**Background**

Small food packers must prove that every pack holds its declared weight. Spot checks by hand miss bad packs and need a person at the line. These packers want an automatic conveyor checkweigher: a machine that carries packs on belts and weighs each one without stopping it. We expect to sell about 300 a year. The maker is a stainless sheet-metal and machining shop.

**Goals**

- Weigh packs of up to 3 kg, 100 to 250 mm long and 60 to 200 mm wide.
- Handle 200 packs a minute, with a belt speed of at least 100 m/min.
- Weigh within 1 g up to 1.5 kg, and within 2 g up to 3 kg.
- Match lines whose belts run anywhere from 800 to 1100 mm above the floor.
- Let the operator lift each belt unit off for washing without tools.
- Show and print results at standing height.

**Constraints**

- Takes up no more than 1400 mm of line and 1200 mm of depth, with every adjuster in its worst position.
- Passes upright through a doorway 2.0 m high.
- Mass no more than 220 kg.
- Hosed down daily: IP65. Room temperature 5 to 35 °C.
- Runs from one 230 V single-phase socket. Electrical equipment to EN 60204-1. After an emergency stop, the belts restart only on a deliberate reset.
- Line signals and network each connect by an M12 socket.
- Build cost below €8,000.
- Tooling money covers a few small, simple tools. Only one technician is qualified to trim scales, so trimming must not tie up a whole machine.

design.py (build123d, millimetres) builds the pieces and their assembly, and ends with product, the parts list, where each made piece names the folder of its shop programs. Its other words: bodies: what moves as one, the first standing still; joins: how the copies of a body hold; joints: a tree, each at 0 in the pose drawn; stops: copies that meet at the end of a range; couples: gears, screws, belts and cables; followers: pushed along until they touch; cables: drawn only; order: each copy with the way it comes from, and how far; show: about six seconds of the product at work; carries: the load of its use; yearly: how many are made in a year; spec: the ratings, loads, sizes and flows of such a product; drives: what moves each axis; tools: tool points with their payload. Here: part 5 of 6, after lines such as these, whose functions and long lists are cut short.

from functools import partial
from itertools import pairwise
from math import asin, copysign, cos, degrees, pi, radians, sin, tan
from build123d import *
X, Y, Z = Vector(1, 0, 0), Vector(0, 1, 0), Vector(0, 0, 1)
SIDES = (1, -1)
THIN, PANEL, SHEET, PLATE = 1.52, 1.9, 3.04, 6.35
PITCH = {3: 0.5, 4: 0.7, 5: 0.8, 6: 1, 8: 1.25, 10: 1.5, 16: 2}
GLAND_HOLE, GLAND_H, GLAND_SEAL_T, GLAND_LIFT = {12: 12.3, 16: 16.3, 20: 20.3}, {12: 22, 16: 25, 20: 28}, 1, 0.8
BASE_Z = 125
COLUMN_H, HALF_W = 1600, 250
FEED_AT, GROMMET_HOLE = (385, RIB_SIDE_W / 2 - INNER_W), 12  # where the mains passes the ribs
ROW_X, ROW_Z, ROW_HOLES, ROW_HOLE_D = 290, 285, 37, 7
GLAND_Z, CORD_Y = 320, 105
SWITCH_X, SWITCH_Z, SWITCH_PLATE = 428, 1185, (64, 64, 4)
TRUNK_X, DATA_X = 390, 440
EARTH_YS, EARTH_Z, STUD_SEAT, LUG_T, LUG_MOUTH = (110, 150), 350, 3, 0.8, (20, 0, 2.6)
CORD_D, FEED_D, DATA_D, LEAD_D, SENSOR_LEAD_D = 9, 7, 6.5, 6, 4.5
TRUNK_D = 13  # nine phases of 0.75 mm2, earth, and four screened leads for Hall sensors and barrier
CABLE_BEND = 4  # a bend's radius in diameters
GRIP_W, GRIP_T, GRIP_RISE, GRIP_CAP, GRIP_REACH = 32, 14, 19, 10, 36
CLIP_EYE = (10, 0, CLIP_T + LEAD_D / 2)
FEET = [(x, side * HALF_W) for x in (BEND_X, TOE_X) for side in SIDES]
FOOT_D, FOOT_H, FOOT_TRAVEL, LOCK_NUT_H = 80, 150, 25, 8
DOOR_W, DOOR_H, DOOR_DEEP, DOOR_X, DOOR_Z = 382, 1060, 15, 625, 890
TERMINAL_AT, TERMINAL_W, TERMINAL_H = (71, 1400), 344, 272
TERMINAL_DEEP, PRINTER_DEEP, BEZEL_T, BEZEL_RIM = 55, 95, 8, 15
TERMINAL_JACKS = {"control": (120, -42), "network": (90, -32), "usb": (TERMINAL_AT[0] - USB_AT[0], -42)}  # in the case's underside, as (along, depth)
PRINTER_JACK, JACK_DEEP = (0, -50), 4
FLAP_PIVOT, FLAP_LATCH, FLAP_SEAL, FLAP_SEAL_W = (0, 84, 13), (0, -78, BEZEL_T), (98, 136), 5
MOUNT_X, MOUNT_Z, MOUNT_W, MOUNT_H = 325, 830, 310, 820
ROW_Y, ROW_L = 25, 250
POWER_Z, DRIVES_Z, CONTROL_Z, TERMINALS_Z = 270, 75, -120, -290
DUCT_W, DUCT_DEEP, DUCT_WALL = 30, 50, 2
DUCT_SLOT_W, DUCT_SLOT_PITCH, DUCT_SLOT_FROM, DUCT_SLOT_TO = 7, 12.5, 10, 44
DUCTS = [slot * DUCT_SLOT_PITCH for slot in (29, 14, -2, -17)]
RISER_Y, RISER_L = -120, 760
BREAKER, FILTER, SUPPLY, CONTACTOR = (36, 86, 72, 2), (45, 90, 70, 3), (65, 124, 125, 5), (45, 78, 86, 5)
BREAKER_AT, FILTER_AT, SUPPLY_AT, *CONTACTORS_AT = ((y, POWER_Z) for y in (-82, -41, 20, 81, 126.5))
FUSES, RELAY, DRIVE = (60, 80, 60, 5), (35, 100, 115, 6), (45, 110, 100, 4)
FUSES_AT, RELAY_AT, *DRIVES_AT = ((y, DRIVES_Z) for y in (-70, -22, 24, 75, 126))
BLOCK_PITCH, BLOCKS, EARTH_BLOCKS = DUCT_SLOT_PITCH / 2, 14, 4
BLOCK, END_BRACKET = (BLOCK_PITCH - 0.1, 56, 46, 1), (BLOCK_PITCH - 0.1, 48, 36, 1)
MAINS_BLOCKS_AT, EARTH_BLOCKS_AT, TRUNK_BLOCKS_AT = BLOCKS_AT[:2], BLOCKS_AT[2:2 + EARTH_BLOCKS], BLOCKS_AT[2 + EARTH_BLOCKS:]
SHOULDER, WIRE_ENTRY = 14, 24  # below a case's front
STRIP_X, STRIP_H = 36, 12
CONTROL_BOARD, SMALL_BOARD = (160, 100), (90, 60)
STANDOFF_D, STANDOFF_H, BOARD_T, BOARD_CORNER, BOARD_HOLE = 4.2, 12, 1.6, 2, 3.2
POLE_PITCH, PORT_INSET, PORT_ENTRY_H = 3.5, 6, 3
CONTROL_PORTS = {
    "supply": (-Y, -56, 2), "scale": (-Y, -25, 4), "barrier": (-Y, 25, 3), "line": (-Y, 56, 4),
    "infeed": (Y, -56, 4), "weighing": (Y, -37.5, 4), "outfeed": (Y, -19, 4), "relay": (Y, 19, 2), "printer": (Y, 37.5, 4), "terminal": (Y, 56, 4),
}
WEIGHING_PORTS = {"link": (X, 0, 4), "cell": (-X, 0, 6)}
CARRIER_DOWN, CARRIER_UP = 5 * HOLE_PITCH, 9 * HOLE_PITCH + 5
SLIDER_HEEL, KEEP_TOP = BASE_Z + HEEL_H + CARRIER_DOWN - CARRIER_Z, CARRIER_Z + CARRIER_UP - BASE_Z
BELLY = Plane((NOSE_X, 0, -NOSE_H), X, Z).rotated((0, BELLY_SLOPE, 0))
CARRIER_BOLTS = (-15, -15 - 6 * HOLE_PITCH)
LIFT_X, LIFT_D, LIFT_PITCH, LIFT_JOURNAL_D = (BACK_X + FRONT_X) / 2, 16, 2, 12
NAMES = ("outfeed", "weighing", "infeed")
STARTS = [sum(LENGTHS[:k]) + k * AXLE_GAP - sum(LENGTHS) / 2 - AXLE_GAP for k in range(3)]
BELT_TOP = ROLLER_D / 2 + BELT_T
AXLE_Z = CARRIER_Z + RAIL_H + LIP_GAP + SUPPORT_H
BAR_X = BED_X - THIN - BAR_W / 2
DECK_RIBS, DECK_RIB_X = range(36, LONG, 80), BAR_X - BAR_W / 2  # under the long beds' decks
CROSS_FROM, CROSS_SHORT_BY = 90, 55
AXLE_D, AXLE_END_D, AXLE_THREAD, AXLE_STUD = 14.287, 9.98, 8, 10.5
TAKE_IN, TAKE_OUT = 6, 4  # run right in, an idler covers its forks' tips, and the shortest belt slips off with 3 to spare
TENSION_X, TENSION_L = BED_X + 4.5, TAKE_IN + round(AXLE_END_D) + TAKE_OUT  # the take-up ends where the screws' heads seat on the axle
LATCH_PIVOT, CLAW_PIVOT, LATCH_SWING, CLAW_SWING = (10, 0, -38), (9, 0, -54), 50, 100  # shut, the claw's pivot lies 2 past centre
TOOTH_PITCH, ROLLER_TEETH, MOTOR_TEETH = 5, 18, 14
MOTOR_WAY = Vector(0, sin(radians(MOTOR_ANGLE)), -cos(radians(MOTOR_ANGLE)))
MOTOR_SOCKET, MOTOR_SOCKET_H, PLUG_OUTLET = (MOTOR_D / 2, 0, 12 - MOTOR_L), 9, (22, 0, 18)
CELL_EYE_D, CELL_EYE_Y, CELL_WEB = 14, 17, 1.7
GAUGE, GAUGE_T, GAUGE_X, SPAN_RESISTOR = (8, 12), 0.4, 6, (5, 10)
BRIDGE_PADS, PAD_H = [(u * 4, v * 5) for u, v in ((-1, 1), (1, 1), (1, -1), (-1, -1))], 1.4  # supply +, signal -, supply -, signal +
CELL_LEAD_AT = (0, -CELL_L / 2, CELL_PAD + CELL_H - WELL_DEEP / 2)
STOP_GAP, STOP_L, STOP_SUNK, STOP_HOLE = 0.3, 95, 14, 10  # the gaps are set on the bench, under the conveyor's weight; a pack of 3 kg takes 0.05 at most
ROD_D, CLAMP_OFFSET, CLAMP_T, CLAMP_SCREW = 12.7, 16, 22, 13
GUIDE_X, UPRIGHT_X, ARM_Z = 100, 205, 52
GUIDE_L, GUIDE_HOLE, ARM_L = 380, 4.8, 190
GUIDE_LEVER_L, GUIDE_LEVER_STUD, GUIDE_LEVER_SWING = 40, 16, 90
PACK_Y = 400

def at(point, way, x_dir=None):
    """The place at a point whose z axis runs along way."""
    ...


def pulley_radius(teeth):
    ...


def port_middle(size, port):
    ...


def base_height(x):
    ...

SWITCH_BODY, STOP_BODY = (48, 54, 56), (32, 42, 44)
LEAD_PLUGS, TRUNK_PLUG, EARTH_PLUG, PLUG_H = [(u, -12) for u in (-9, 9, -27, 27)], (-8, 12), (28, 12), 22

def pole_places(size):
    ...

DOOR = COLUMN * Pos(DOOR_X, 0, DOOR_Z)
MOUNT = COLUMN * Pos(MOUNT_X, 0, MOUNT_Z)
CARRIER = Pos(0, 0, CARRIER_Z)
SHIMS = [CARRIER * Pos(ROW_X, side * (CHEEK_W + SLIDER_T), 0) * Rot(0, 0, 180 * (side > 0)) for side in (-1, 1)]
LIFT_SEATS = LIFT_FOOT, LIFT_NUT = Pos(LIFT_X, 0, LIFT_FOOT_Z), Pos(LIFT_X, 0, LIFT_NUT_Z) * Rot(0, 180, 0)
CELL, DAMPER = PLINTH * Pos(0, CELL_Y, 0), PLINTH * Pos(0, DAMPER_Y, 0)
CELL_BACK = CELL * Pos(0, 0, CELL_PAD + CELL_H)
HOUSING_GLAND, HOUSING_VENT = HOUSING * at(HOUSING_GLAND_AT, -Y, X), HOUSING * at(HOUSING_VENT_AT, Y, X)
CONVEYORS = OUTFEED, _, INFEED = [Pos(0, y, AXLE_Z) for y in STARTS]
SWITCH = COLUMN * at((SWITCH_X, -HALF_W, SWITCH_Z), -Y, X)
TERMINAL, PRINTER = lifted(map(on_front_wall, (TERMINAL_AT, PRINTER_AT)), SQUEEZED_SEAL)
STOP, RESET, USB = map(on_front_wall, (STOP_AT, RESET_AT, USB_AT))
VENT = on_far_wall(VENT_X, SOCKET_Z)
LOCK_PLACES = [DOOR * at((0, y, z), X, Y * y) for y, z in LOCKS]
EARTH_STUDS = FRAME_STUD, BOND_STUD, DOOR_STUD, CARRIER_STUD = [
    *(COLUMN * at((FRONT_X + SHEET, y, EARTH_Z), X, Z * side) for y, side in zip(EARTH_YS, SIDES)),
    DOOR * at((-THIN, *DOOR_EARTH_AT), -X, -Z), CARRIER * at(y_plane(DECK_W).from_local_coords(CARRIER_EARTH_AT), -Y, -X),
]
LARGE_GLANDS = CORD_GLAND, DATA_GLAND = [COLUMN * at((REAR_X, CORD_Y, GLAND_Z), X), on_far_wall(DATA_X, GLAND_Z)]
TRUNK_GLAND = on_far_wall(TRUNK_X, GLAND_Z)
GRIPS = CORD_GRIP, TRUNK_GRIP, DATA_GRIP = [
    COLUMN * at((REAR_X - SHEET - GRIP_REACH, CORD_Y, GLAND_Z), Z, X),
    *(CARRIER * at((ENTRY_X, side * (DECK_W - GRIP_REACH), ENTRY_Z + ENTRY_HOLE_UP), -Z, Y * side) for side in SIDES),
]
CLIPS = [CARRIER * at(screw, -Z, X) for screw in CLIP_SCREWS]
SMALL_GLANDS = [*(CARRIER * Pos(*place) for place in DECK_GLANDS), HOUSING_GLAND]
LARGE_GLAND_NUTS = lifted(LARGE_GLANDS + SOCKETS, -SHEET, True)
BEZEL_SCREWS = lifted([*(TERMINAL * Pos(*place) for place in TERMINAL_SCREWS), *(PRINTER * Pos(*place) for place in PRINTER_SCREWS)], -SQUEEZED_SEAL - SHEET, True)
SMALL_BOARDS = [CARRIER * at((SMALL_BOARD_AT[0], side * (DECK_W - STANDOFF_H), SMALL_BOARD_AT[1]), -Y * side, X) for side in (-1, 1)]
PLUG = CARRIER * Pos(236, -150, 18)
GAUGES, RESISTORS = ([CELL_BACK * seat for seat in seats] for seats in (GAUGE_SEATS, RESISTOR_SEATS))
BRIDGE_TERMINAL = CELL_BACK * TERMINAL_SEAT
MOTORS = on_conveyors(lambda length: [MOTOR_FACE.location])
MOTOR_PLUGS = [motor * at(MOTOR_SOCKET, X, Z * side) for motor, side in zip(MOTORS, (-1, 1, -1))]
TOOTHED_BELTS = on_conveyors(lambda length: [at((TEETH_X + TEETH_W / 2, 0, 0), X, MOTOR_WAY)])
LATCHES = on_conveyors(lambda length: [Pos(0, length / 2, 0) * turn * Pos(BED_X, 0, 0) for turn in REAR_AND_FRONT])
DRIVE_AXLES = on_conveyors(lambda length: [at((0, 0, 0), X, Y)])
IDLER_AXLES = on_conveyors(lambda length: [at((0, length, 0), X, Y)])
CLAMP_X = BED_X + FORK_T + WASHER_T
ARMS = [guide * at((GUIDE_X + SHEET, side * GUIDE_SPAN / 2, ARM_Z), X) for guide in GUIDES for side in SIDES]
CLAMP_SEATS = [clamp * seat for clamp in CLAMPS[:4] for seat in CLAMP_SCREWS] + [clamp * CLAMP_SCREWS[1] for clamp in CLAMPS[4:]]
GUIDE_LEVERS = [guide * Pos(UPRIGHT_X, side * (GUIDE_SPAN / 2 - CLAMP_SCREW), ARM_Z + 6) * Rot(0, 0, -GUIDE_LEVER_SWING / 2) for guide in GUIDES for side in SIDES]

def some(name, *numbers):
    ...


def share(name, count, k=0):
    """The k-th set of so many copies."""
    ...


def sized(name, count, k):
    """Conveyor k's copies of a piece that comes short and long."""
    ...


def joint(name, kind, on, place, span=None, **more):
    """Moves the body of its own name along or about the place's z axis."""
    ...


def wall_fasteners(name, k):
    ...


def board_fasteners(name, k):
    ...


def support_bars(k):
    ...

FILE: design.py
def ribs(k):
    return share("Deck rib", len(DECK_RIBS), k - 1) if k else []


def rib_screws(k):
    return share("Rib screw", 2 * len(ribs(k)), k - 1)


def support(k):
    counts = {"Dowel": 4, "Latch base": 2, "Latch screw": 4, "Motor": 1, "Motor plug": 1, "Motor screw": 3}
    walls = sized("motor wall", 1, k) + sized("latch wall", 1, k) + wall_fasteners("Wall washer", k) + wall_fasteners("Wall screw", k)
    return walls + support_bars(k) + shares(counts, k)


def shares(counts, k=0):
    return [copy for name, count in counts.items() for copy in share(name, count, k)]


def grip(k):
    """Tab, saddle, cap and both screws."""
    halves = [f"{('Cord', 'Trunk', 'Data')[k]} grip {half}-1" for half in ("saddle", "cap")]
    return share("Grip tab", 1, k) + halves + share("Grip screw", 2, k)


EARTHING = {"Earth stud": 1, "Earth lug": 1, "Earth washer": 1, "Earth nut": 1}

BODIES = {
    "frame": ["Floor-1"],
    "carrier": support(0) + support(2) + shares(EARTHING, 3) + grip(1) + grip(2) + shares({"Lift lug": 1, "Flange screw": 2}, 1) + shares({
        "Standoff": 8, "Board screw": 8, "Cable clip": 2, "Clip screw": 2, "Data membrane": 1, "Trunk membrane": 1, "Carrier deck": 1, "Near cheek": 1,
        "Far cheek": 1, "Cell bed": 1, "Scale post": 6, "Slider": 2, "Lift nut": 1, "Cover gasket": 1, "Carrier cover": 1, "Cover screw": 12, "Cover nut": 12,
        "Cover spacer": 12, "Drain plug": 1, "Drain seal": 1, "Drain nut": 1, "Entry grommet": 2, "Board plate": 2, "Board plate screw": 6,
        "Board plate washer": 6, "Weighing board": 1, "Junction block": 1, "Small gland": 6, "Small gland nut": 6, "Small gland seal": 6, "Mains plug": 1,
        "Scale plinth": 1, "Plinth screw": 6, "Plinth dowel": 2, "Load cell": 1, "Strain gauge": 4, "Span resistor": 2, "Bridge terminal": 1, "Cell potting": 1,
        "Cell screw": 4, "Stop stud": 4, "Stop nut": 4, "Overload stop": 4, "Upper stop": 4, "Damper": 1, "Rail": 2, "Rail bolt": 4, "Rail nut": 4, "Tie rod": 4,
        "Tie screw": 8, "Support screw": 8, "Support lock nut": 8, "Levelling nut": 8, "Support washer": 16, "Support nut": 8, "Guide stub": 4, "Cross clamp": 8,
        "Clamp screw": 12, "Guide upright": 4, "Barrier bracket": 2, "Barrier bolt": 4, "Barrier nut": 4, "Light barrier": 1, "Sensor nut": 2,
        "Reflector": 1, "Reflector screw": 2, "Level case": 1, "Level vial": 1, "Rear housing wall": 1, "Front housing wall": 1, "Housing rim": 1, "Lid gasket": 1,
        "Housing lid": 1, "Lid nut": 8, "Lid spacer": 8, "Lid screw": 8, "Post boot": 4, "Housing vent": 1, "Housing vent seal": 1, "Housing vent nut": 1}),
    "scale": support(1) + shares({"Load bridge": 1, "Bridge dowel": 2, "Bridge screw": 4, "Load post": 4, "Cross bar screw": 4, "Damper rod": 1, "Damper nut": 2}),
    "lift screw": ["Lift screw-1", "Lift head-1"],
    "door": shares(EARTHING, 2) + shares({"Door": 1, "Door gasket": 1, "Lock housing": 6, "Lock seal": 6, "Lock O-ring": 6, "Lock nut": 6}),
    "main switch": ["Switch knob-1"],
    "stop button": ["Stop button-1"],
    "reset button": ["Reset button-1"],
    "printer flap": ["Printer flap-1"],
    "flap latch": ["Flap latch-1"],
    "pack": ["Pack-1"],
}
BOLTS_OUT = {f"carrier bolt {k + 1}": 13 * 360 for k in range(4)}
SHIMS_OUT = {f"shim {k + 1}": -SLIDER_HEEL for k in range(2)}
LOCKS_OPEN = {f"lock {k + 1}": 90 for k in range(6)}
GUIDES_OPEN = dict.fromkeys(("rear guide", "front guide"), GUIDE_X + SHEET + CLAMP_T / 2 - UPRIGHT_X)
LEVERS_LOOSE = {f"guide lever {k + 1}": GUIDE_LEVER_SWING for k in range(4)}
# What is set once at fitting has no joint: motors and supports in their slots, levelling nuts, the scale's stops, cross clamps on stubs and uprights
JOINTS = [
    # While its bolts are out, the carrier stands on the lift screw, which winds it to the next holes
    joint("carrier", "slide", "frame", CARRIER * Pos(ROW_X, 0, 0), [-CARRIER_DOWN, CARRIER_UP], after=BOLTS_OUT | SHIMS_OUT, holds_by=["Lift nut-1", "Lift screw-1"]),
    joint("lift screw", "hinge", "frame", LIFT_FOOT),
    # The cell bends at its four webs, and is drawn stiff
    joint("scale", "slide", "carrier", CELL_BACK * Pos(0, -CELL_EYE_Y, -CELL_WEB / 2), [-STOP_GAP, STOP_GAP], flexes="Load cell-1", holds_by="load"),
    joint("door", "slide", "frame", DOOR * at((0, 0, 0), X), [0, 200], after=LOCKS_OPEN, comes_out=True),
    joint("main switch", "hinge", "frame", SWITCH, [-90, 0], holds_by=["Switch knob-1", "Switch plate-1"]),
    joint("stop button", "slide", "frame", STOP, [-5, 0], holds_by=["Stop button-1", "Stop collar-1"]),
    joint("reset button", "slide", "frame", RESET, [-4, 0]),
    joint("printer flap", "hinge", "frame", PRINTER * at(FLAP_PIVOT, -X), [0, 100], after={"flap latch": 90}, holds_by="hand"),
    joint("flap latch", "hinge", "printer flap", PRINTER * Pos(FLAP_LATCH), [0, 90], holds_by=["Flap latch-1", "Printer flap-1"]),
    # The pack lies loose on the belts, which hand it on by friction
    joint("pack", "slide", "infeed bed", at((0, PACK_Y, AXLE_Z + BELT_TOP), -Y), [0, PACK_Y - STARTS[0] + 100], loose=True),
]
COUPLES = [{"follows": "lift screw", "drive": "carrier", "ratio": -360 / LIFT_PITCH, "between": ["Lift screw-1", "Lift nut-1"], "unit": True}]
DRIVES, FOLLOWERS = [], []
STOPS = [
    {"joint": "scale", "at": -STOP_GAP, "between": ["Load bridge-1", "Overload stop-1"]},
    {"joint": "scale", "at": STOP_GAP, "between": ["Load bridge-1", "Upper stop-1"]},
    {"joint": "carrier", "at": -CARRIER_DOWN, "between": ["Slider-1", "Base deck-1"]},
    {"joint": "carrier", "at": CARRIER_UP, "between": ["Lift nut-1", "Lift head-1"]},
]

for k, (x, y) in enumerate(FEET):
    name, lock_nut, turns = f"foot {k + 1}", f"foot lock nut {k + 1}", FOOT_TRAVEL / PITCH[16] * 360
    BODIES |= {name: share("Foot", 1, k), lock_nut: share("Foot lock nut", 1, k)}
    JOINTS += [
        joint(name, "screw", "frame", Pos(x, y, 0), [-turns, turns], pitch=PITCH[16], after={lock_nut: -turns}),
        joint(lock_nut, "screw", name, Pos(x, y, 0), [-turns, 0], pitch=PITCH[16]),  # on a lengthened foot it also runs as far up
    ]

for k, (side, z) in enumerate((side, z) for side in (-1, 1) for z in CARRIER_BOLTS):
    name = f"carrier bolt {k + 1}"
    BODIES[name] = share("Carrier bolt", 1, k)
    JOINTS.append(joint(name, "screw", "carrier", CARRIER * at((ROW_X, side * HALF_W, z), Y * side), [0, BOLTS_OUT[name]], pitch=PITCH[6], comes_out=True))

for k, (name, travel) in enumerate(SHIMS_OUT.items()):
    BODIES[name] = share("Slider shim", 1, k)
    JOINTS.append(joint(name, "slide", "carrier", SHIMS[k], [0, travel], after=BOLTS_OUT, comes_out=True, holds_by="hand"))

for k, (name, place) in enumerate(zip(LOCKS_OPEN, LOCK_PLACES)):
    BODIES[name] = shares({"Lock insert": 1, "Lock cam": 1, "Cam screw": 1}, k)
    JOINTS.append(joint(name, "hinge", "door", place, [0, 90], holds_by=shares({"Lock insert": 1, "Lock housing": 1}, k)))

for k, (name, wide_open) in enumerate(GUIDES_OPEN.items()):
    BODIES[name] = shares({"Guide": 1, "Guide arm": 2, "Guide screw": 2}, k)
    JOINTS.append(joint(name, "slide", "carrier", ARMS[2 * k] * Rot(180, 0, 0), [wide_open, wide_open + ARM_L - CLAMP_T], comes_out=True,
                        after={f"guide lever {number}": GUIDE_LEVER_SWING for number in (2 * k + 1, 2 * k + 2)},
                        holds_by=[f"Cross clamp-{2 * k + 5}", f"Guide arm-{2 * k + 1}"]))

for k, (name, loose) in enumerate(LEVERS_LOOSE.items()):
    BODIES[name] = share("Guide lever", 1, k)
    JOINTS.append(joint(name, "screw", "carrier", GUIDE_LEVERS[k], [0, loose], pitch=PITCH[5]))

for k, (name, base) in enumerate(zip(NAMES, ("carrier", "scale", "carrier"))):
    bed, drive_roller, rotor, take_up, idler, lever, axle_nut = (f"{name} {body}" for body in ("bed", "roller", "rotor", "take-up", "idler", "clamp lever", "axle nut"))
    latches, claws, screws = ([f"{name} {side} {body}" for side in ("rear", "front")] for body in ("latch", "claw", "tension screw"))
    backed_off = TAKE_IN / PITCH[4] * 360
    sleeves = share("Axle sleeve", 3, k)
    loop = f"{name} toothed belt"
    released = {**dict.fromkeys(latches, LATCH_SWING), **dict.fromkeys(claws, CLAW_SWING), loop: 7.5, **(LEVERS_LOOSE | GUIDES_OPEN if name == "infeed" else {})}
    BODIES |= {
        bed: sized("bed deck", 1, k) + sized("side bar", 2, k) + sized("belt", 1, k) + share("Bearing inner ring", 2, 2 * k) + sleeves[2:] + shares({
            "Latch pin": 2, "Axle bracket": 1, "Axle plate": 1, "Bracket screw": 2, "Axle plate screw": 2, "Axle screw": 2, "Drive axle": 1,
            "Take-up fork": 2, "Fork screw": 4, "Nip guard": 1, "Guard screw": 1, "Deck screw": 2, "Pulley sleeve": 1}, k) + ribs(k) + rib_screws(k),
        loop: share("Toothed belt", 1, k),
        drive_roller: shares({"Drive roller": 1, "Roller pulley": 1, "Pulley flange": 1}, k) + share("Bearing outer ring", 2, 2 * k),
        rotor: shares({"Motor shaft": 1, "Motor pulley": 1, "Pulley screw": 1}, k),
        take_up: shares({"Idler axle": 1, "Axle washer": 2}, k) + sleeves[:2] + share("Bearing inner ring", 2, 2 * k + 1),
        idler: share("Idler roller", 1, k) + share("Bearing outer ring", 2, 2 * k + 1),
        lever: share("Clamp lever", 1, k),
        axle_nut: share("Dome nut", 1, k),
    }
    JOINTS += [
        joint(bed, "slide", base, CONVEYORS[k] * Pos(BAR_X, CROSS_FROM, 0), [0, 200], after=released, comes_out=True, holds_by="hand"),
        joint(loop, "hinge", bed, TOOTHED_BELTS[k] * at((-pulley_radius(ROLLER_TEETH) - 1, 0, 0), -Y), [0, released[loop]], slack=True),
        joint(drive_roller, "hinge", bed, DRIVE_AXLES[k]),
        joint(rotor, "hinge", base, MOTORS[k]),
        # The belt holds the idler back against its tension screws, which push it no further once their heads seat
        joint(take_up, "slide", bed, IDLER_AXLES[k] * at((0, 0, 0), X), [-TAKE_IN, TAKE_OUT], after={lever: 90, axle_nut: 90, **dict.fromkeys(screws, backed_off)},
              holds_by=[f"Axle washer-{2 * k + 2}", f"Take-up fork-{2 * k + 2}"]),
        joint(idler, "hinge", take_up, IDLER_AXLES[k]),
        # Swung right round, the lever lies along the bed, and the belt slips over it
        joint(lever, "screw", take_up, IDLER_AXLES[k] * at((0, 0, -CLAMP_X), -Z), [0, 150], pitch=PITCH[AXLE_THREAD]),
        joint(axle_nut, "screw", take_up, IDLER_AXLES[k] * Pos(0, 0, CLAMP_X), [0, 90], pitch=PITCH[AXLE_THREAD]),
    ]
    for i, side in enumerate(SIDES):
        n = 2 * k + i
        BODIES |= {latches[i]: share("Latch lever", 1, n), claws[i]: share("Latch claw", 1, n), screws[i]: share("Tension screw", 1, n)}
        JOINTS += [
            joint(latches[i], "hinge", base, LATCHES[n] * at(LATCH_PIVOT, -Y), [0, LATCH_SWING], holds_by=shares({"Latch lever": 1, "Latch base": 1}, n)),
            joint(claws[i], "hinge", latches[i], LATCHES[n] * at(CLAW_PIVOT, Y), [0, CLAW_SWING], after={latches[i]: LATCH_SWING}),
            joint(screws[i], "screw", take_up, IDLER_AXLES[k] * at((0, 0, side * TENSION_X), X), [0, backed_off], pitch=PITCH[4]),
        ]
        # While the lever lifts its hook over the pin's head, the claw leans on the pin's collar; a finger then swings it out
        FOLLOWERS.append({"joint": claws[i], "between": shares({"Latch claw": 1, "Latch pin": 1}, n), "toward": -1})
    COUPLES += [
        {"follows": rotor, "drive": drive_roller, "between": shares({"Motor pulley": 1, "Roller pulley": 1}, k), "belt": f"Toothed belt-{k + 1}"},
        {"follows": idler, "drive": drive_roller, "between": shares({"Idler roller": 1, "Drive roller": 1}, k), "belt": sized("belt", 1, k)[0]},
    ]
    # 0.32 N m through 14:18, and 0.44 at the drive's limit of 5 A; 7000 degrees a second carry the belt at 121 m/min
    DRIVES.append({"joint": drive_roller, "by": shares({"Motor": 1, "Motor shaft": 1}, k), "rated": 0.39, "peak": 0.54, "speed": 7000, "brake": False})

# Seams are TIG, the deck ribs are spot-welded at a pitch of 37, and the earth studs are stud-welded. Seams in view are ground and brushed, and all cut edges are deburred.
# Where the sliders run, front wall and side walls are welded from inside.
# Beads are left out, and so is the filler that closes the bend reliefs and the seams between the carrier's ledges
WALLS, CHEEKS = ("Switch side wall-1", "Far side wall-1"), ("Near cheek-1", "Far cheek-1")
HOUSING_WALLS = "Rear housing wall-1", "Front housing wall-1"
COVER_NUTS = {"Far cheek-1": some("Cover nut", 1, 3, 5), "Near cheek-1": some("Cover nut", 2, 4, 6), "Carrier deck-1": share("Cover nut", 6, 1)}
JOINS = [
    *([rib, other, "weld"] for rib in share("Base rib", 2) for other in ("Floor-1", "Front wall-1", "Base deck-1")),
    *([wall, other, "weld"] for wall in WALLS for other in ("Floor-1", "Front wall-1", "Base deck-1", "Rear wall-1")),
    *(["Floor-1", other, "weld"] for other in ("Front wall-1", "Base deck-1", "Rear wall-1")),
    *(["Front wall-1", other, "weld"] for other in ("Base deck-1", "Rear wall-1", "Lift lug-1", *share("Earth stud", 2), *share("Plate post", 4))),
    *([rib, wall, "weld"] for rib in share("Column rib", 3) for wall in ("Front wall-1", *WALLS, "Rear wall-1")),
    *([boss, other, "weld"] for boss, (x, y) in zip(share("Foot boss", 4), FEET) for other in (WALLS[y > 0], "Floor-1")),
    *([boss, "Base deck-1", "weld"] for boss in share("Foot boss", 2, 1)),
    *([copy, "Rear wall-1", "weld"] for copy in shares({"Door collar": 2, "Door peg": 2})),
    [*share("Door collar", 2), "weld"],
    *([cheek, other, "weld"] for cheek in CHEEKS for other in ("Carrier deck-1", "Cell bed-1")),
    *(["Carrier deck-1", other, "weld"] for other in ("Cell bed-1", "Lift lug-2")),
    *([post, other, "weld"] for post in share("Scale post", 6) for other in ("Carrier deck-1", "Cell bed-1")),
    *([wall, other, "weld"] for wall in HOUSING_WALLS for other in ("Housing rim-1", "Carrier deck-1")),
    [*HOUSING_WALLS, "weld"],
    *([rib, f"Long bed deck-{k}", "weld"] for k in (1, 2) for rib in ribs(k)),
    *([bar, sheet, "weld"] for bar, sheet in zip(share("Slider", 2) + share("Keep strip", 2), CHEEKS + WALLS)),
    ["Earth stud-3", "Door-1", "weld"],
    *([tab, wall, "weld"] for tab, wall in zip(share("Grip tab", 3), ("Rear wall-1", *reversed(CHEEKS)))),
    ["Earth stud-4", "Far cheek-1", "weld"],
    ["Door gasket-1", "Door-1", "glue"],
    ["Level case-1", "Carrier deck-1", "glue"],
    ["Mains plug-1", "Carrier deck-1", "rests"],
    *([grommet, cheek, "snap"] for grommet, cheek in zip(share("Entry grommet", 2), CHEEKS)),
    *([f"Rib grommet-{k}", f"Column rib-{k + 1}", "snap"] for k in (1, 2)),
    *([boot, "Housing lid-1", "snap"] for boot in share("Post boot", 4)),
    *([copy, "Load cell-1", "glue"] for copy in shares({"Strain gauge": 4, "Span resistor": 2, "Bridge terminal": 1, "Cell potting": 1})),
    # Standoffs and the nuts of plate, cover and lid are clinched: the sheet flows into a groove of their shank
    *([post, plate, "press"] for k, plate in enumerate((*share("Board plate", 2), "Mounting plate-1")) for post in board_fasteners("Standoff", k)),
    *([copy, "Mounting plate-1", "press"] for copy in share("Plate nut", 16)),
    *([copy, sheet, "press"] for sheet, nuts in COVER_NUTS.items() for copy in nuts),
    *([copy, "Housing rim-1", "press"] for copy in share("Lid nut", 8)),
    *([dowel, bar, "press"] for k in range(3) for i, bar in enumerate(support_bars(k)) for dowel in share("Dowel", 2, 2 * k + i)),
    *([dowel, plate, "press"] for name, plate in (("Plinth dowel", "Scale plinth-1"), ("Bridge dowel", "Load bridge-1")) for dowel in share(name, 2)),
    *([f"Roller pulley-{k}", f"{other}-{k}", "press"] for k in (1, 2, 3) for other in ("Drive roller", "Pulley flange")),
    *([race, f"{end} roller-{k + 1}", "press"] for k in range(3) for i, end in enumerate(("Drive", "Idler")) for race in share("Bearing outer ring", 2, 2 * k + i)),
    *([f"Cross clamp-{k + 1}", f"Guide stub-{stub}", "clamp"] for k, stub in enumerate((3, 1, 2, 4))),
    *([f"Cross clamp-{k + 1}", f"Guide upright-{k % 4 + 1}", "clamp"] for k in range(8)),
]
ON_HAT_RAILS = (
    ["Breaker-1", "Mains filter-1", "Power supply-1", *share("Contactor", 2)],
    ["Fuse module-1", "Safety relay-1", *share("Motor drive", 3)],
    ["End bracket-1", *share("Terminal block", 2), *share("Earth block", EARTH_BLOCKS), *share("Terminal block", BLOCKS)[2:], "End bracket-2"],
)
STRIPS = {"Mains filter-1": share("Filter terminals", 2), "Power supply-1": share("Supply terminals", 2)}
JOINS += [[device, f"Top-hat rail-{k + 1}", "clamp"] for k, row in enumerate(ON_HAT_RAILS) for device in row]


# ---------------------------------------------------------------- order of assembly


def put(names, way=None, travel=30, **more):
    step = {"put": [names] if isinstance(names, str) else list(names), **more}
    return step if way is None else {**step, "from": way, "travel": travel}


def group(name, steps, *how, **more):
    """Built aside, then put in as one."""
    return [{"group": name, "steps": steps}, put("@" + name, *how, **more)]


def from_both_sides(names, travel=30, way=X):
    """Copies that are listed rear, front, rear, front."""
    return [put(names[0::2], way, travel), put(names[1::2], -way, travel)]


def through_door(name, place, travel):
    """Comes in by the door's opening, and last moves so far along the place's z axis."""
    seat = Plane(place)
    first = seat.z_dir * travel
    waiting = seat.origin + first
    return put(name, path=[first, (0, -waiting.Y, BASE_Z + DOOR_Z - waiting.Z), X * 320])


def support_steps(k):
    walls = sized("motor wall", 1, k) + sized("latch wall", 1, k)
    steps = [put(walls[0]), put(support_bars(k), -X), put(walls[1], -X), put(share("Dowel", 4, k), Z)]
    steps += from_both_sides(wall_fasteners("Wall washer", k)) + from_both_sides(wall_fasteners("Wall screw", k))
    for i, side in enumerate(SIDES):
        steps += [put(shares({"Latch base": 1, "Latch lever": 1, "Latch claw": 1}, 2 * k + i), X * side), put(share("Latch screw", 2, 2 * k + i), -X * side)]
    if NAMES[k] != "weighing":
        steps += [put(share("Support screw", 4, k // 2), Z, 70), *(put(share(name, 4, k // 2), -Z, 40) for name in ("Support lock nut", "Levelling nut"))]
    return steps + [put(shares({"Motor": 1, "Motor shaft": 1, "Motor plug": 1}, k), -X), put(share("Motor screw", 3, k), X), put(share("Motor pulley", 1, k), X),
                    put(share("Pulley screw", 1, k), MOTOR_WAY, 10)]


def roller_steps(end, k):
    rear = 4 * k + 2 * (end == "Idler")
    races = {"Bearing inner ring": 1, "Bearing outer ring": 1}
    return [put(f"{end} roller-{k + 1}"), put(shares(races, rear + 1), -X), put(f"{end} axle-{k + 1}", X, 320), put(shares(races, rear), X, 50)]


def bed_steps(k):
    name, sleeves = NAMES[k], share("Axle sleeve", 3, k)
    drive_end = [*(put(f"{piece}-{k + 1}", X, 45) for piece in ("Roller pulley", "Pulley flange", "Pulley sleeve")), put(sleeves[2], -X)]
    frame = [put(sized("side bar", 2, k), -Z, 40), *from_both_sides(share("Latch pin", 2, k)), *from_both_sides(share("Deck screw", 2, k))]
    if ribs(k):
        frame = [put(ribs(k), -Z, 40), *frame, *(put(rib_screws(k)[i::2], path=[X * 20 * side, -Y * 10, -Z * 40]) for i, side in enumerate(SIDES))]
    return [
        put(sized("bed deck", 1, k)), *frame,
        *from_both_sides(share("Take-up fork", 2, k)), *from_both_sides(share("Fork screw", 4, k)),
        put(share("Axle plate", 1, k), -X), put(share("Axle plate screw", 2, k), -X),
        *group(f"{name} drive roller", roller_steps("Drive", k) + drive_end, path=[X * 3, -Y * 50]),
        *group(f"{name} bracket", [put(f"Axle bracket-{k + 1}"), put(f"Nip guard-{k + 1}", -X), put(f"Guard screw-{k + 1}", X)], X),
        put(share("Bracket screw", 2, k), X, 40), *from_both_sides(share("Axle screw", 2, k)),
        *group(f"{name} idler roller", roller_steps("Idler", k) + from_both_sides(sleeves[:2]), Y, 40),
        put(sized("belt", 1, k), -X, 300), put(share("Tension screw", 2, k), Y),  # the idler is pushed in while the belt goes on
        *from_both_sides(share("Axle washer", 2, k)), put(share("Dome nut", 1, k), X), put(share("Clamp lever", 1, k), -X),
    ]


def board_steps(k, plate, board, way):
    return [put(plate), put(board_fasteners("Standoff", k), -way), put(board, way), put(board_fasteners("Board screw", k), way)]


def with_cover_nuts(sheet, *how):
    """The nuts are clinched in before the sheet is welded."""
    return group(sheet.removesuffix("-1").lower(), [put(sheet), put(COVER_NUTS[sheet], BELLY.z_dir, 12)], *how)


def guide_steps(k):
    out = X * SIDES[k]
    steps = [put(share("Cross clamp", 2, k), out, 40), put(share("Guide upright", 2, k), Z), put(share("Cross clamp", 2, k + 2), Z)]
    plate = [put(share("Guide", 1, k)), put(share("Guide arm", 2, k), out), put(share("Guide screw", 2, k), -out)]
    steps += group(f"guide {k + 1}", plate, path=[-out * 105, Z * 100])
    steps += [put(f"Clamp screw-{n + 1}", Plane(CLAMP_SEATS[n]).z_dir, 22) for n in (*range(4 * k, 4 * k + 4), 2 * k + 8, 2 * k + 9)]
    steps.append(put(share("Guide lever", 2, k), Z))
    return steps


UNDER = -BELLY.z_dir
ORDER = [
    put("Floor-1"), put(share("Base rib", 2), Z), put("Front wall-1", X), put("Base deck-1", -X, 60), put(shares({"Earth stud": 2, "Plate post": 4}), X),
    put("Lift lug-1", -X), put(share("Column rib", 3), X), put(WALLS[0], -Y, 80), put(WALLS[1], Y, 80),
    *group("rear wall", [put("Rear wall-1"), put("Grip tab-1", -X), put(share("Door peg", 2), X), put("Door collar-1", X), put("Door collar-2", X)], X, 60),
    put(share("Foot boss", 4), -Z, 80), put(share("Keep strip", 2), -X),
    *(step for k in (1, 2, 3, 4) for step in group(f"foot {k}", [put(f"Foot-{k}"), put(f"Foot lock nut-{k}", Z, 70)], -Z, 60)),
    put(share("Rib grommet", 2), path=[Z * 20, Y * 100, X * 320]),
    *(step for name in ("Large gland seal", "Large gland") for step in (put(f"{name}-1", X), put(f"{name}-2", Y))),
    put("Trunk gland seal-1", Y), put("Trunk gland-1", Y), through_door("Trunk gland nut-1", TRUNK_GLAND, -40),
    put(["Vent plug-1", "Vent seal-1"], Y), through_door("Vent nut-1", VENT, -40),
    put(["Signal socket-1", "Socket seal-1"], Y), put(["Network socket-1", "Network seal-1"], Y), put(share("Socket cap", 2), Y),
    *(through_door(name, place, 40) for name, place in zip(share("Large gland nut", 4), LARGE_GLAND_NUTS)),
    put(["USB socket-1", "USB seal-1", "USB cap-1"], -X), through_door("USB nut-1", USB, -40),
    *(through_door(name, EARTH_STUDS[k], 40) for k in (0, 1) for name in shares(EARTHING, k)[1:]),
    put(["Touch terminal-1", "Screen-1", "Screen seal-1", "Terminal gasket-1"], -X, 70),
    put(["Printer-1", "Printer flap-1", "Flap gasket-1", "Flap latch-1", "Printer gasket-1"], -X, 110),
    *(through_door(name, place, 110) for name, place in zip(share("Bezel screw", len(BEZEL_SCREWS)), BEZEL_SCREWS)),
    put(["Switch plate-1", "Switch seal-1", "Switch O-ring-1", "Switch knob-1"], -Y), through_door("Switch body-1", SWITCH, -30),
    put(["Stop collar-1", "Stop seal-1", "Stop O-ring-1", "Stop button-1"], -X), through_door("Stop contacts-1", STOP, -30),
    put(["Reset collar-1", "Reset seal-1", "Reset O-ring-1", "Reset button-1"], -X), through_door("Reset contacts-1", RESET, -30),
    *group("switchgear", [
        *board_steps(2, "Mounting plate-1", "Control board-1", X),
        put(share("Plate nut", 16), -X), put(share("Top-hat rail", 3), X), put(share("Hat rail screw", 6), X),
        *(put([device, *STRIPS.get(device, ())], Y, 280) for row in ON_HAT_RAILS for device in row),  # each also snaps on and off from the front
        put(["Riser duct-1", *share("Row duct", 4)], X, 130), put(share("Duct screw", 10), X, 60), put(["Riser duct lid-1", *share("Row duct lid", 4)], X, 90),
    ], X, 320),
    put(share("Plate screw", 4), X, 320), *(through_door(name, CORD_GRIP, 50) for name in grip(0)[1:]),
    put(["Lift bearing-1", "Lift screw-1", "Lift head-1", "Lift nut-1"], Z), put(share("Flange screw", 2), Z, 20),
    *group("carrier", [
        *with_cover_nuts("Carrier deck-1"), put("Cell bed-1", -Z, 150), put(share("Scale post", 6), Z, 60), put("Lift lug-2", X),
        *with_cover_nuts(CHEEKS[0], -Y, 40), *with_cover_nuts(CHEEKS[1], Y, 40), put("Slider-1", -Y), put("Slider-2", Y),
        *group("scale housing", [put("Housing rim-1"), put(share("Lid nut", 8), -Z, 12), *(put(wall, -Z) for wall in HOUSING_WALLS)], Z),
        put("Grip tab-2", path=[-Y * 30, -Z * 200]), put("Grip tab-3", path=[Y * 30, -Z * 200]),
        *(put(name, path=[-Y * 30, -X * 30, -Z * 120]) for name in shares(EARTHING, 3)),
        *(put(share(name, 2), -Z, 120) for name in ("Cable clip", "Clip screw")),
        *group("weighing board", board_steps(0, "Board plate-1", "Weighing board-1", Y), path=[(0, 35, 0), (0, 0, -200)]),
        *group("junction block", board_steps(1, "Board plate-2", "Junction block-1", -Y), path=[(0, -35, 0), (0, 0, -200)]),
        *(put(share(name, 3, k), way) for name in ("Board plate washer", "Board plate screw") for k, way in enumerate((-Y, Y))),
        put(["Entry grommet-1", "Data membrane-1"], -Y), put(["Entry grommet-2", "Trunk membrane-1"], Y),
        *(put(pair, -Z, 200) for pair in zip(grip(1)[1:], grip(2)[1:])),
        put(share("Small gland seal", 5), Z), put(share("Small gland", 5), Z), put(share("Small gland nut", 5), -Z, 200), put(["Level case-1", "Level vial-1"], Z),
        put("Small gland seal-6", -Y), put("Small gland-6", -Y), put("Small gland nut-6", path=[Y * 30, Z * 100]),
        put(["Housing vent-1", "Housing vent seal-1"], Y), put("Housing vent nut-1", path=[-Y * 30, Z * 100]),
    ], path=[Z * 440, -X * 60]),
    put(share("Flange screw", 2, 1), path=[-Z * 70, -X * 620]), *(put(f"Slider shim-{k}", path=[Z * 200, Y * 30 * side, -X * 620]) for k, side in enumerate(SIDES, 1)),
    put(share("Carrier bolt", 2), -Y), put(share("Carrier bolt", 2, 1), Y),
    *group("scale", [
        put("Scale plinth-1"), put(share("Plinth dowel", 2), Z),
        # Once it is wired, the cell's webs are dressed by hand until a weight reads alike at all four corners of the belt, and then varnished
        *group("cell", [
            put("Load cell-1"), put(shares({"Strain gauge": 4, "Span resistor": 2, "Bridge terminal": 1}), Z), put("Cell potting-1", in_place="poured"),
        ], Z),
        put(share("Cell screw", 4), Z, 60), put(["Damper-1", "Damper rod-1"], Z), put("Damper nut-1", Z, 40),
        *(put(share(name, 4), Z, 90) for name in ("Stop stud", "Stop nut", "Overload stop")),
        *group("bridge", [put("Load bridge-1"), put(share("Bridge dowel", 2), -Z)], Z, 40),
        put(share("Bridge screw", 4), Z, 40), put("Damper nut-2", Z), put(share("Load post", 4), Z), put(share("Upper stop", 4), Z),
    ], Z, 120),
    put(share("Plinth screw", 6), Z, 130), put("Lid gasket-1", Z), put(share("Lid spacer", 8), Z),
    *group("lid", [put("Housing lid-1"), put(share("Post boot", 4), Z)], Z), put(share("Lid screw", 8), Z),
    *(put(f"Rail-{k}", path=[X * 30 * side, Z * 150]) for k, side in enumerate(SIDES, 1)), put(share("Rail bolt", 4), Z, 20), put(share("Rail nut", 4), -Z, 15),
    put(share("Barrier bracket", 1), X), put(share("Barrier bracket", 1, 1), -X),
    put(share("Barrier bolt", 2), X), put(share("Barrier bolt", 2, 1), -X), put(share("Barrier nut", 2), -X), put(share("Barrier nut", 2, 1), X),
    put(share("Support washer", 8), Z),
    *group("weighing support", support_steps(1), path=[Z * 2, -Y * 8, Z * 200]),  # its motor's plug goes round the housing's lid
    *(step for k in (0, 2) for step in group(f"{NAMES[k]} support", support_steps(k), Z, 200)),
    put(share("Cross bar screw", 4), Z, 60), put(share("Support washer", 8, 1), -Z, 15), put(share("Support nut", 8), -Z, 15),
    put(share("Tie rod", 2), Y), put(share("Tie rod", 2, 1), -Y), *from_both_sides(share("Tie screw", 8)),
    # The latches are swung open for the beds; their claws are only pushed aside here
    *(step for k in range(3) for step in group(f"{NAMES[k]} bed", bed_steps(k), Z, 150, aside=dict(zip(share("Latch claw", 2, k), (X * 20, -X * 20))))),
    put(share("Toothed belt", 3), in_place="wound"),  # endless: hung on the roller before its bracket goes on, and now slipped onto the motor
    *from_both_sides(share("Guide stub", 4)), *guide_steps(0), *guide_steps(1),
    put(["Light barrier-1", "Sensor nut-1"], X), put("Sensor nut-2", -X), put("Reflector-1", X), put(share("Reflector screw", 2), X),
    put("Cover gasket-1", UNDER), put(share("Cover spacer", 12), UNDER),  # once the leads are plugged in
    *group("cover", [put("Carrier cover-1"), put(["Drain plug-1", "Drain seal-1"], UNDER), put("Drain nut-1", -UNDER)], UNDER), put(share("Cover screw", 12), UNDER),
    *group("door", [
        put("Door-1"), *(put(name, -X) for name in shares(EARTHING, 2)), put("Door gasket-1", -X, 40),
        *(put(shares({"Lock housing": 1, "Lock seal": 1, "Lock O-ring": 1, "Lock insert": 1}, k), X, 40) for k in range(6)),
        put(share("Lock nut", 6), -X, 40), put(share("Lock cam", 6), -X), put(share("Cam screw", 6), -X),
    ], X, 60),  # hung with its six cams turned open, not shut as drawn
    put("Mains plug-1", Z), put("Pack-1", Z, 80),
]


# ---------------------------------------------------------------- cables
#
# Supplies
#   230 V 2.2 A: plug, cord, rear gland, cord grip, terminals 1 and 2, a sheathed cable through the ribs' grommets,
#     main switch, a second sheathed cable, breaker 6 A, filter, power supply.
#     Earth runs from the cord to the earth blocks, and on to filter, supply and the frame's stud; from a second stud
#     to the door's; and by a core of the trunk cable to the carrier's.
#   24 V 15 A from the power supply to the fuse module: three times 5 A through both contactors in series to the drives,
#     4 A to the control board, 1 A to the safety relay and the contactors' coils. Each returns to the supply's minus.
#     The minus is earthed at one point, an earth block, so that a fault to the frame blows that line's fuse (EN 60204-1).
# Loads and inputs
#   Three motors, 24 V 70 W: own drive, three phases over terminals 3 to 11 and an unbroken screened lead for the
#     Hall sensors, trunk cable, junction block, own lead through a deck gland to the motor's plug.
#   Stop button: two channels to the safety relay, which holds each contactor by an output of its own and reports to the control board.
#   Reset button: from the relay, through the button and both contactors' mirror contacts, and back. After a stop or a loss of
#     power the drives stay dead until it is pressed, and for good if a contactor has welded.
#   Light barrier, 24 V: lead, junction block, a screened lead in the trunk cable, terminals 12 to 14, an input of the control board.
#   Strain gauges, 5 V 15 mA: two wires each to the bridge terminal, a span resistor in each supply line, six cores
#     through a deck gland to the weighing board.
#   Weighing board, 24 V 40 mA: the grey cable carries its supply and RS-485 from the control board; a TVS array guards each end of the pair.
#   Terminal 25 W and printer 20 W: one cable each from the control board, with 24 V and RS-232.
#   Signal socket: the control board's isolated ready input and reject contact, fed by the line.
#   Network and USB sockets: one cable each to the terminal.

BROWN, BLUE, EARTH, RED, DARK_BLUE = "#6b3f22 plastic", "#4a8fd0 plastic", "#9ab520 plastic", "#b02020 plastic", "#1c2c70 plastic"
BLACK, GREY, VIOLET = "black rubber", "#8c8e8a plastic", "#6a4a9c plastic"
MAINS_CORES, SENSOR_CORES = (BROWN, BLUE), (BROWN, BLACK, BLUE)
ABOVE, BELOW = SIDES
TWIN = X * 1.2  # the second wire of a twin ferrule


def spot(place, x=0, y=0, z=0):
    return (place * Pos(x, y, z)).position


def cable(diameter, finish, *runs):
    """A smooth cable; each run is a body, followed by the points that move with it."""
    stations = [(body, Vector(point)) for body, *points in runs for point in points]
    chords = [b - a for (_, a), (_, b) in pairwise(stations)]
    ways = [chords[0], *(a / a.length ** 2 + b / b.length ** 2 for a, b in pairwise(chords)), chords[-1]]
    return {"d": diameter, "finish": finish, "through": [[body, point, way.normalized()] for (body, point), way in zip(stations, ways)]}


def wire(diameter, finish, *points, body="frame"):
    """Straight runs on one body, with round corners."""
    points = [Vector(point) for point in points]
    ways = [(b - a).normalized() for a, b in pairwise(points)]
    trims = [CABLE_BEND * diameter * tan(radians(before.get_angle(after) / 2)) for before, after in pairwise(ways)]
    room = [min(1, (b - a).length / (sum(ends) + 0.3)) for (a, b), ends in zip(pairwise(points), pairwise([0, *trims, 0]))]
    through = [[body, points[0], ways[0]]]
    for corner, (before, after), trim, beside in zip(points[1:], pairwise(ways), trims, pairwise(room)):
        if trim > 0.1:
            through += [[body, corner - before * trim * min(beside), before], [body, corner + after * trim * min(beside), after]]
    return {"d": diameter, "finish": finish, "through": [*through, [body, points[-1], ways[-1]]]}


def one_length(first, *rest):
    """Stretches of one cable, each of which begins where the last one ends."""
    return {**first, "through": first["through"] + [station for stretch in rest for station in stretch["through"][1:]]}


def tail(diameter, finish, start, way, end, way_in, body="frame"):
    """A core, from the end of its cable's sheath to its terminal."""
    return {"d": diameter, "finish": finish, "through": [[body, start, way], [body, end, way_in]]}


def pole(place, size, edge, number=1):
    """Where a wire ends in a device, measured from the mounting plate's middle."""
    y, z = place
    height = STRIP_X if size in (FILTER, SUPPLY) else size[2] - WIRE_ENTRY
    return Vector(height, y + pole_places(size)[number - 1], z + edge * (size[1] / 2 - JACK_DEEP))


breaker_pole, filter_pole, supply_pole = partial(pole, BREAKER_AT, BREAKER), partial(pole, FILTER_AT, FILTER), partial(pole, SUPPLY_AT, SUPPLY)
relay_pole, fuse_pole = partial(pole, RELAY_AT, RELAY), partial(pole, FUSES_AT, FUSES)
first_pole, second_pole = (partial(pole, place, CONTACTOR) for place in CONTACTORS_AT)


def block_pole(edge, number):
    return pole((MAINS_BLOCKS_AT + TRUNK_BLOCKS_AT)[number - 1], BLOCK, edge)


def earth_pole(edge, number):
    return pole(EARTH_BLOCKS_AT[number - 1], BLOCK, edge)


def port_mouth(size, port, number=None):
    """Where a wire enters that pole of a port, or a cable its middle."""
    way, _, poles = port
    aside = (number - (poles + 1) / 2) * POLE_PITCH if number else 0
    return port_middle(size, port) + way * (PORT_INSET - 2) + Z.cross(way) * aside + Z * (BOARD_T + PORT_ENTRY_H)


def control_port(name, number=None):
    mouth = port_mouth(CONTROL_BOARD, CONTROL_PORTS[name], number)
    return Vector(STANDOFF_H - PANEL + mouth.Z, ROW_Y + mouth.X, CONTROL_Z + mouth.Y)


def weighing_port(name, number=None):
    return spot(SMALL_BOARDS[0], *port_mouth(SMALL_BOARD, WEIGHING_PORTS[name], number))


def into_duct(diameter, terminal):
    """From a terminal, square through the nearest slot of the nearest duct."""
    slots = [ROW_Y - ROW_L / 2 + k * DUCT_SLOT_PITCH for k in range(1, int(ROW_L / DUCT_SLOT_PITCH))]
    row, slot = min(DUCTS, key=lambda z: abs(z - terminal.Z)), min(slots, key=lambda y: abs(y - terminal.Y))
    gap = row - terminal.Z - copysign(DUCT_W / 2, row - terminal.Z)
    aside = terminal.Y - slot
    x, y = min(terminal.X, DUCT_SLOT_TO - diameter), slot + copysign(min(abs(aside), (DUCT_SLOT_W - diameter) / 2), aside)
    return [spot(MOUNT, *point) for point in (terminal, terminal + Z * 0.3 * gap, (x, y, terminal.Z + 0.8 * gap), (x, y, row + y - slot))]


def along_duct(diameter, terminal, y, lane=None):
    """Into the duct and along it as far as y, where the wire lies lane above the plate."""
    points = into_duct(diameter, terminal)
    return [*points, Vector(MOUNT_X + lane if lane else points[-1].X, y, points[-1].Z)]


def link(diameter, finish, start, end):
    """Between two terminals on the plate; from duct to duct it takes the riser."""
    y = RISER_Y - start.Y % (DUCT_W / 3)
    out, back = along_duct(diameter, start, y), along_duct(diameter, end, y)[::-1]
    return wire(diameter, finish, *(out[:-1] + back[1:] if abs(out[-1].Z - back[0].Z) < DUCT_W else out + back))


def by_riser(diameter, finish, start, lane, *points):
    """Along the riser as far as the first point's height, and from there over the points."""
    out = along_duct(diameter, start, RISER_Y - 4, lane)
    return wire(diameter, finish, *out, (out[-1].X, out[-1].Y, Vector(points[0]).Z), *points)


def to_jack(place, height, jack, drop):
    """Up into the underside of terminal or printer."""
    return [spot(place, jack[0], BEZEL_RIM - height / 2 + v, jack[1]) for v in (-drop, JACK_DEEP)]


def to_far_wall(start, place, z):
    """From the lowest duct's open end down to a socket or gland, and so far along its axis."""
    end = spot(place, z=z)
    return [start, (end.X, start.Y, end.Z + 120), (end.X, start.Y, end.Z), end]


def contact(place, size, u, v):
    """One of the four terminals behind a device in the wall."""
    width, height, depth = size
    return spot(place, u * width / 4, v * height / 3, 2 - SHEET - depth)


def mains_cable(starts, way_out, points, ends, way_in):
    """A sheathed cable over the points, with its live and neutral cores to two terminals at each end."""
    first, last = (points[1] - points[0]).normalized(), (points[-1] - points[-2]).normalized()
    tails = [lead for finish, start, end in zip(MAINS_CORES, starts, ends)
             for lead in (tail(2.5, finish, points[0], -first, start, -way_out), tail(2.5, finish, points[-1], last, end, way_in))]
    return [wire(FEED_D, BLACK, *points), *tails]


def jumper(finish, start, end, z):
    """A short loop between neighbours on a rail, which turns at that height, short of the duct."""
    return wire(2.5, finish, *(spot(MOUNT, *point) for point in (start, (start.X, start.Y, z), (end.X, end.Y, z), end)))


def button_wire(start, button, u, v):
    """Along the riser, and out through the slot nearest to a button's terminal."""
    end, lane = contact(button, STOP_BODY, u, v), 38 + 2 * u
    slot = round((end.Z - MOUNT.position.Z) / DUCT_SLOT_PITCH) * DUCT_SLOT_PITCH
    z = min(slot, DUCTS[0] + v)
    return by_riser(1.6, RED, start, lane, spot(MOUNT, lane, RISER_Y - DUCT_W, z), (MOUNT_X + lane, end.Y, end.Z), end)

def on_base(x, y):
    return x, y, BASE_Z + base_height(x) + DATA_D / 2 + 1


def lug_mouth(stud, out=0):
    return spot(stud, *(Vector(LUG_MOUTH) + (out, 0, STUD_SEAT)))


def into_gland(place, size):
    return [spot(place, z=GLAND_H[size] + out) for out in (5, 0)]


def carrier_lead(k, diameter, runs, *inside):
    """A lead that hangs as far as its deck gland, and is laid inside the carrier to its plug on the junction block."""
    *others, last = runs
    gland, plug = into_gland(SMALL_GLANDS[k], 12), SMALL_BOARDS[1] * Pos(*LEAD_PLUGS[k], PLUG_H)
    return one_length(cable(diameter, BLACK, *others, (*last, *gland)),
                      wire(diameter, BLACK, gland[-1], *(spot(CARRIER, *point) for point in inside), spot(plug, z=60 - 8 * k), spot(plug), body="carrier"))


def motor_lead(k):
    return [spot(MOTOR_PLUGS[k] * Pos(PLUG_OUTLET), x) for x in (0, 5)]


def bridge_pad(number):
    return spot(BRIDGE_TERMINAL, *BRIDGE_PADS[number], PAD_H)


def resistor_tab(k, side):
    return spot(RESISTORS[k], 0, side * (SPAN_RESISTOR[1] / 2 - 1), GAUGE_T)


def gauge_wire(gauge, side, pad):
    """From one tab of a gauge along the cell's back, and down to a pad in the well."""
    tab, lane = (spot(gauge, GAUGE[0] / 2 + out, 2 * side, GAUGE_T) for out in (0, 3 + side))
    end = bridge_pad(pad)
    return wire(0.5, RED, tab, lane, (lane.X, end.Y, lane.Z), end, body="carrier")


DUCT_END_Y = ROW_Y + ROW_L / 2 + 40
MAINS_OUT, BREAKER_IN = ([spot(MOUNT, *device_pole(ABOVE, number)) for number in (1, 2)] for device_pole in (block_pole, breaker_pole))
SWITCH_IN, SWITCH_OUT = ([contact(SWITCH, SWITCH_BODY, u, v) for u in (-1, 1)] for v in (BELOW, ABOVE))
FEED_START, FEED_END = MAINS_OUT[0] + (0, -22, 22), (SWITCH_IN[0] + SWITCH_IN[1]) / 2 + Y * 28
SWITCHED_START, SWITCHED_END = (SWITCH_OUT[0] + SWITCH_OUT[1]) / 2 + Y * 28, (BREAKER_IN[0] + BREAKER_IN[1]) / 2 + (25, 0, 21)
FEED = [FEED_START, FEED_START - Y * 12, Vector(FEED_AT[0], RISER_Y + 20, FEED_START.Z), Vector(*FEED_AT, FEED_START.Z), Vector(*FEED_AT, FEED_END.Z),
        Vector(FEED_AT[0], RISER_Y, FEED_END.Z), Vector(FEED_END.X, RISER_Y, FEED_END.Z), FEED_END]
SWITCHED = [SWITCHED_START, *(Vector(SWITCH_X, SWITCHED_END.Y, end.Z) for end in (SWITCHED_START, SWITCHED_END)), SWITCHED_END]
CORD_END, TRUNK_END = (spot(MOUNT, *block_pole(BELOW, number)) - Z * 90 for number in (2, 8))
FRAME_EARTH, ON_FLOOR = spot(MOUNT, *earth_pole(BELOW, 3)), BASE_Z + PLATE + 4
*SCALE_LINK, SHEATH_END = along_duct(3.5, control_port("scale"), ROW_Y)
LINE_LINK = along_duct(3.5, control_port("line"), DUCT_END_Y, 25)
NETWORK_JACK = to_jack(TERMINAL, TERMINAL_H, TERMINAL_JACKS["network"], 40)
CLIPPED = spot(CLIPS[0], *CLIP_EYE) - spot(CARRIER)
CELL_LEAD, CELL_LOOP = [spot(CELL * Pos(CELL_LEAD_AT), y=y) for y in (9, 0, -2)], spot(HOUSING_GLAND, z=60)
CELL_LEAD_END, DATA_END = weighing_port("cell") + (-16, 0, -12), weighing_port("link") + (14, 8, -30)
BARRIER_END = spot(MOUNT, *block_pole(BELOW, 13)) - Z * 25
CABLES = [
    # The mains cord hangs round the column, and its plug is parked on the carrier
    cable(CORD_D, BLACK,
          ("carrier", spot(PLUG), spot(PLUG, y=-20), (234, -265, 713), (227, -297, 662)),
          ("frame", (220, -298, 552), (295, -285, 438), (466, -278, 401), (593, -253, 464), (648, -165, 583), (668, -32, 585), (674, 55, 515), (668, 96, 458),
           *into_gland(CORD_GLAND, 16), spot(CORD_GRIP), spot(CORD_GRIP, -GRIP_T), (450, 55, 435), (365, -12, 475), CORD_END - Z * 10, CORD_END)),
    *(tail(3, finish, CORD_END, Z, spot(MOUNT, *end), Z) for finish, end in ((BROWN, block_pole(BELOW, 1)), (BLUE, block_pole(BELOW, 2)), (EARTH, earth_pole(BELOW, 1)))),

    # Earth wires to frame, door and carrier. The door's is fine-stranded and lies in a loop on the column's floor, so that the door is stood aside with it slack
    wire(3.5, EARTH, FRAME_EARTH, FRAME_EARTH - Z * 105, lug_mouth(FRAME_STUD, 12), lug_mouth(FRAME_STUD)),
    cable(3.5, EARTH, ("frame", lug_mouth(BOND_STUD), lug_mouth(BOND_STUD, 10), (320, 150, 320), (335, 135, 200), (350, 75, ON_FLOOR + 10),
                       *((x, y, ON_FLOOR) for x, y in ((358, 20), (370, -60), (440, -130), (520, -80), (535, -30))),
                       (545, 20, ON_FLOOR + 20), (555, 60, 290), (565, 70, 490)),
          ("door", lug_mouth(DOOR_STUD, 10), lug_mouth(DOOR_STUD))),
    wire(3, EARTH, *(spot(SMALL_BOARDS[1], *EARTH_PLUG, PLUG_H + out) for out in (0, 18)), spot(TRUNK_GRIP, -16, -25, 12), lug_mouth(CARRIER_STUD, 55),
         lug_mouth(CARRIER_STUD), body="carrier"),

    # The grey data cable and the trunk cable have slack for the carrier's whole travel
    *(tail(1.4, finish, DATA_END, Z, weighing_port("link", number), -X, "carrier") for number, finish in enumerate((RED, DARK_BLUE, VIOLET, BROWN), 1)),
    one_length(
        wire(DATA_D, GREY, DATA_END, DATA_END - Z * 40, spot(DATA_GRIP, -38, 0, 74), spot(DATA_GRIP, -38), spot(DATA_GRIP), body="carrier"),
        cable(DATA_D, GREY, ("carrier", spot(DATA_GRIP), spot(DATA_GRIP, GRIP_REACH), spot(DATA_GRIP, GRIP_REACH + 5), (194, -277, 638), (138, -285, 572)),
              ("frame", *(on_base(*place) for place in ((-8, -237), (20, -236), (60, -224), (105, -175), (145, -40), (150, 110), (150, 150))),
               (160, 250, 364), (230, 335, 350), (350, 370, 385), (430, 325, 438), *into_gland(DATA_GLAND, 16))),
        wire(DATA_D, GREY, *reversed(to_far_wall(Vector(MOUNT_X + 38, DUCT_END_Y, SHEATH_END.Z), DATA_GLAND, GLAND_H[16])), SHEATH_END)),
    wire(3.5, GREY, *SCALE_LINK, SHEATH_END),
    one_length(
        wire(TRUNK_D, BLACK, *(spot(SMALL_BOARDS[1], *TRUNK_PLUG, PLUG_H + out) for out in (0, 72)), spot(TRUNK_GRIP, -70), spot(TRUNK_GRIP), body="carrier"),
        cable(TRUNK_D, BLACK, ("carrier", spot(TRUNK_GRIP), spot(TRUNK_GRIP, GRIP_REACH), spot(TRUNK_GRIP, GRIP_REACH + 10), (200, 320, 620), (198, 360, 540)),
              ("frame", (195, 375, 400), (225, 395, 290), (305, 410, 250), (378, 412, 320), (TRUNK_X, 370, 412), *into_gland(TRUNK_GLAND, 20))),
        wire(TRUNK_D, BLACK, *(spot(TRUNK_GLAND, z=z) for z in (GLAND_H[20], -60)), (TRUNK_END.X, TRUNK_END.Y, BASE_Z + GLAND_Z), TRUNK_END)),
    tail(2.5, EARTH, TRUNK_END, Z, spot(MOUNT, *earth_pole(BELOW, 4)), Z),
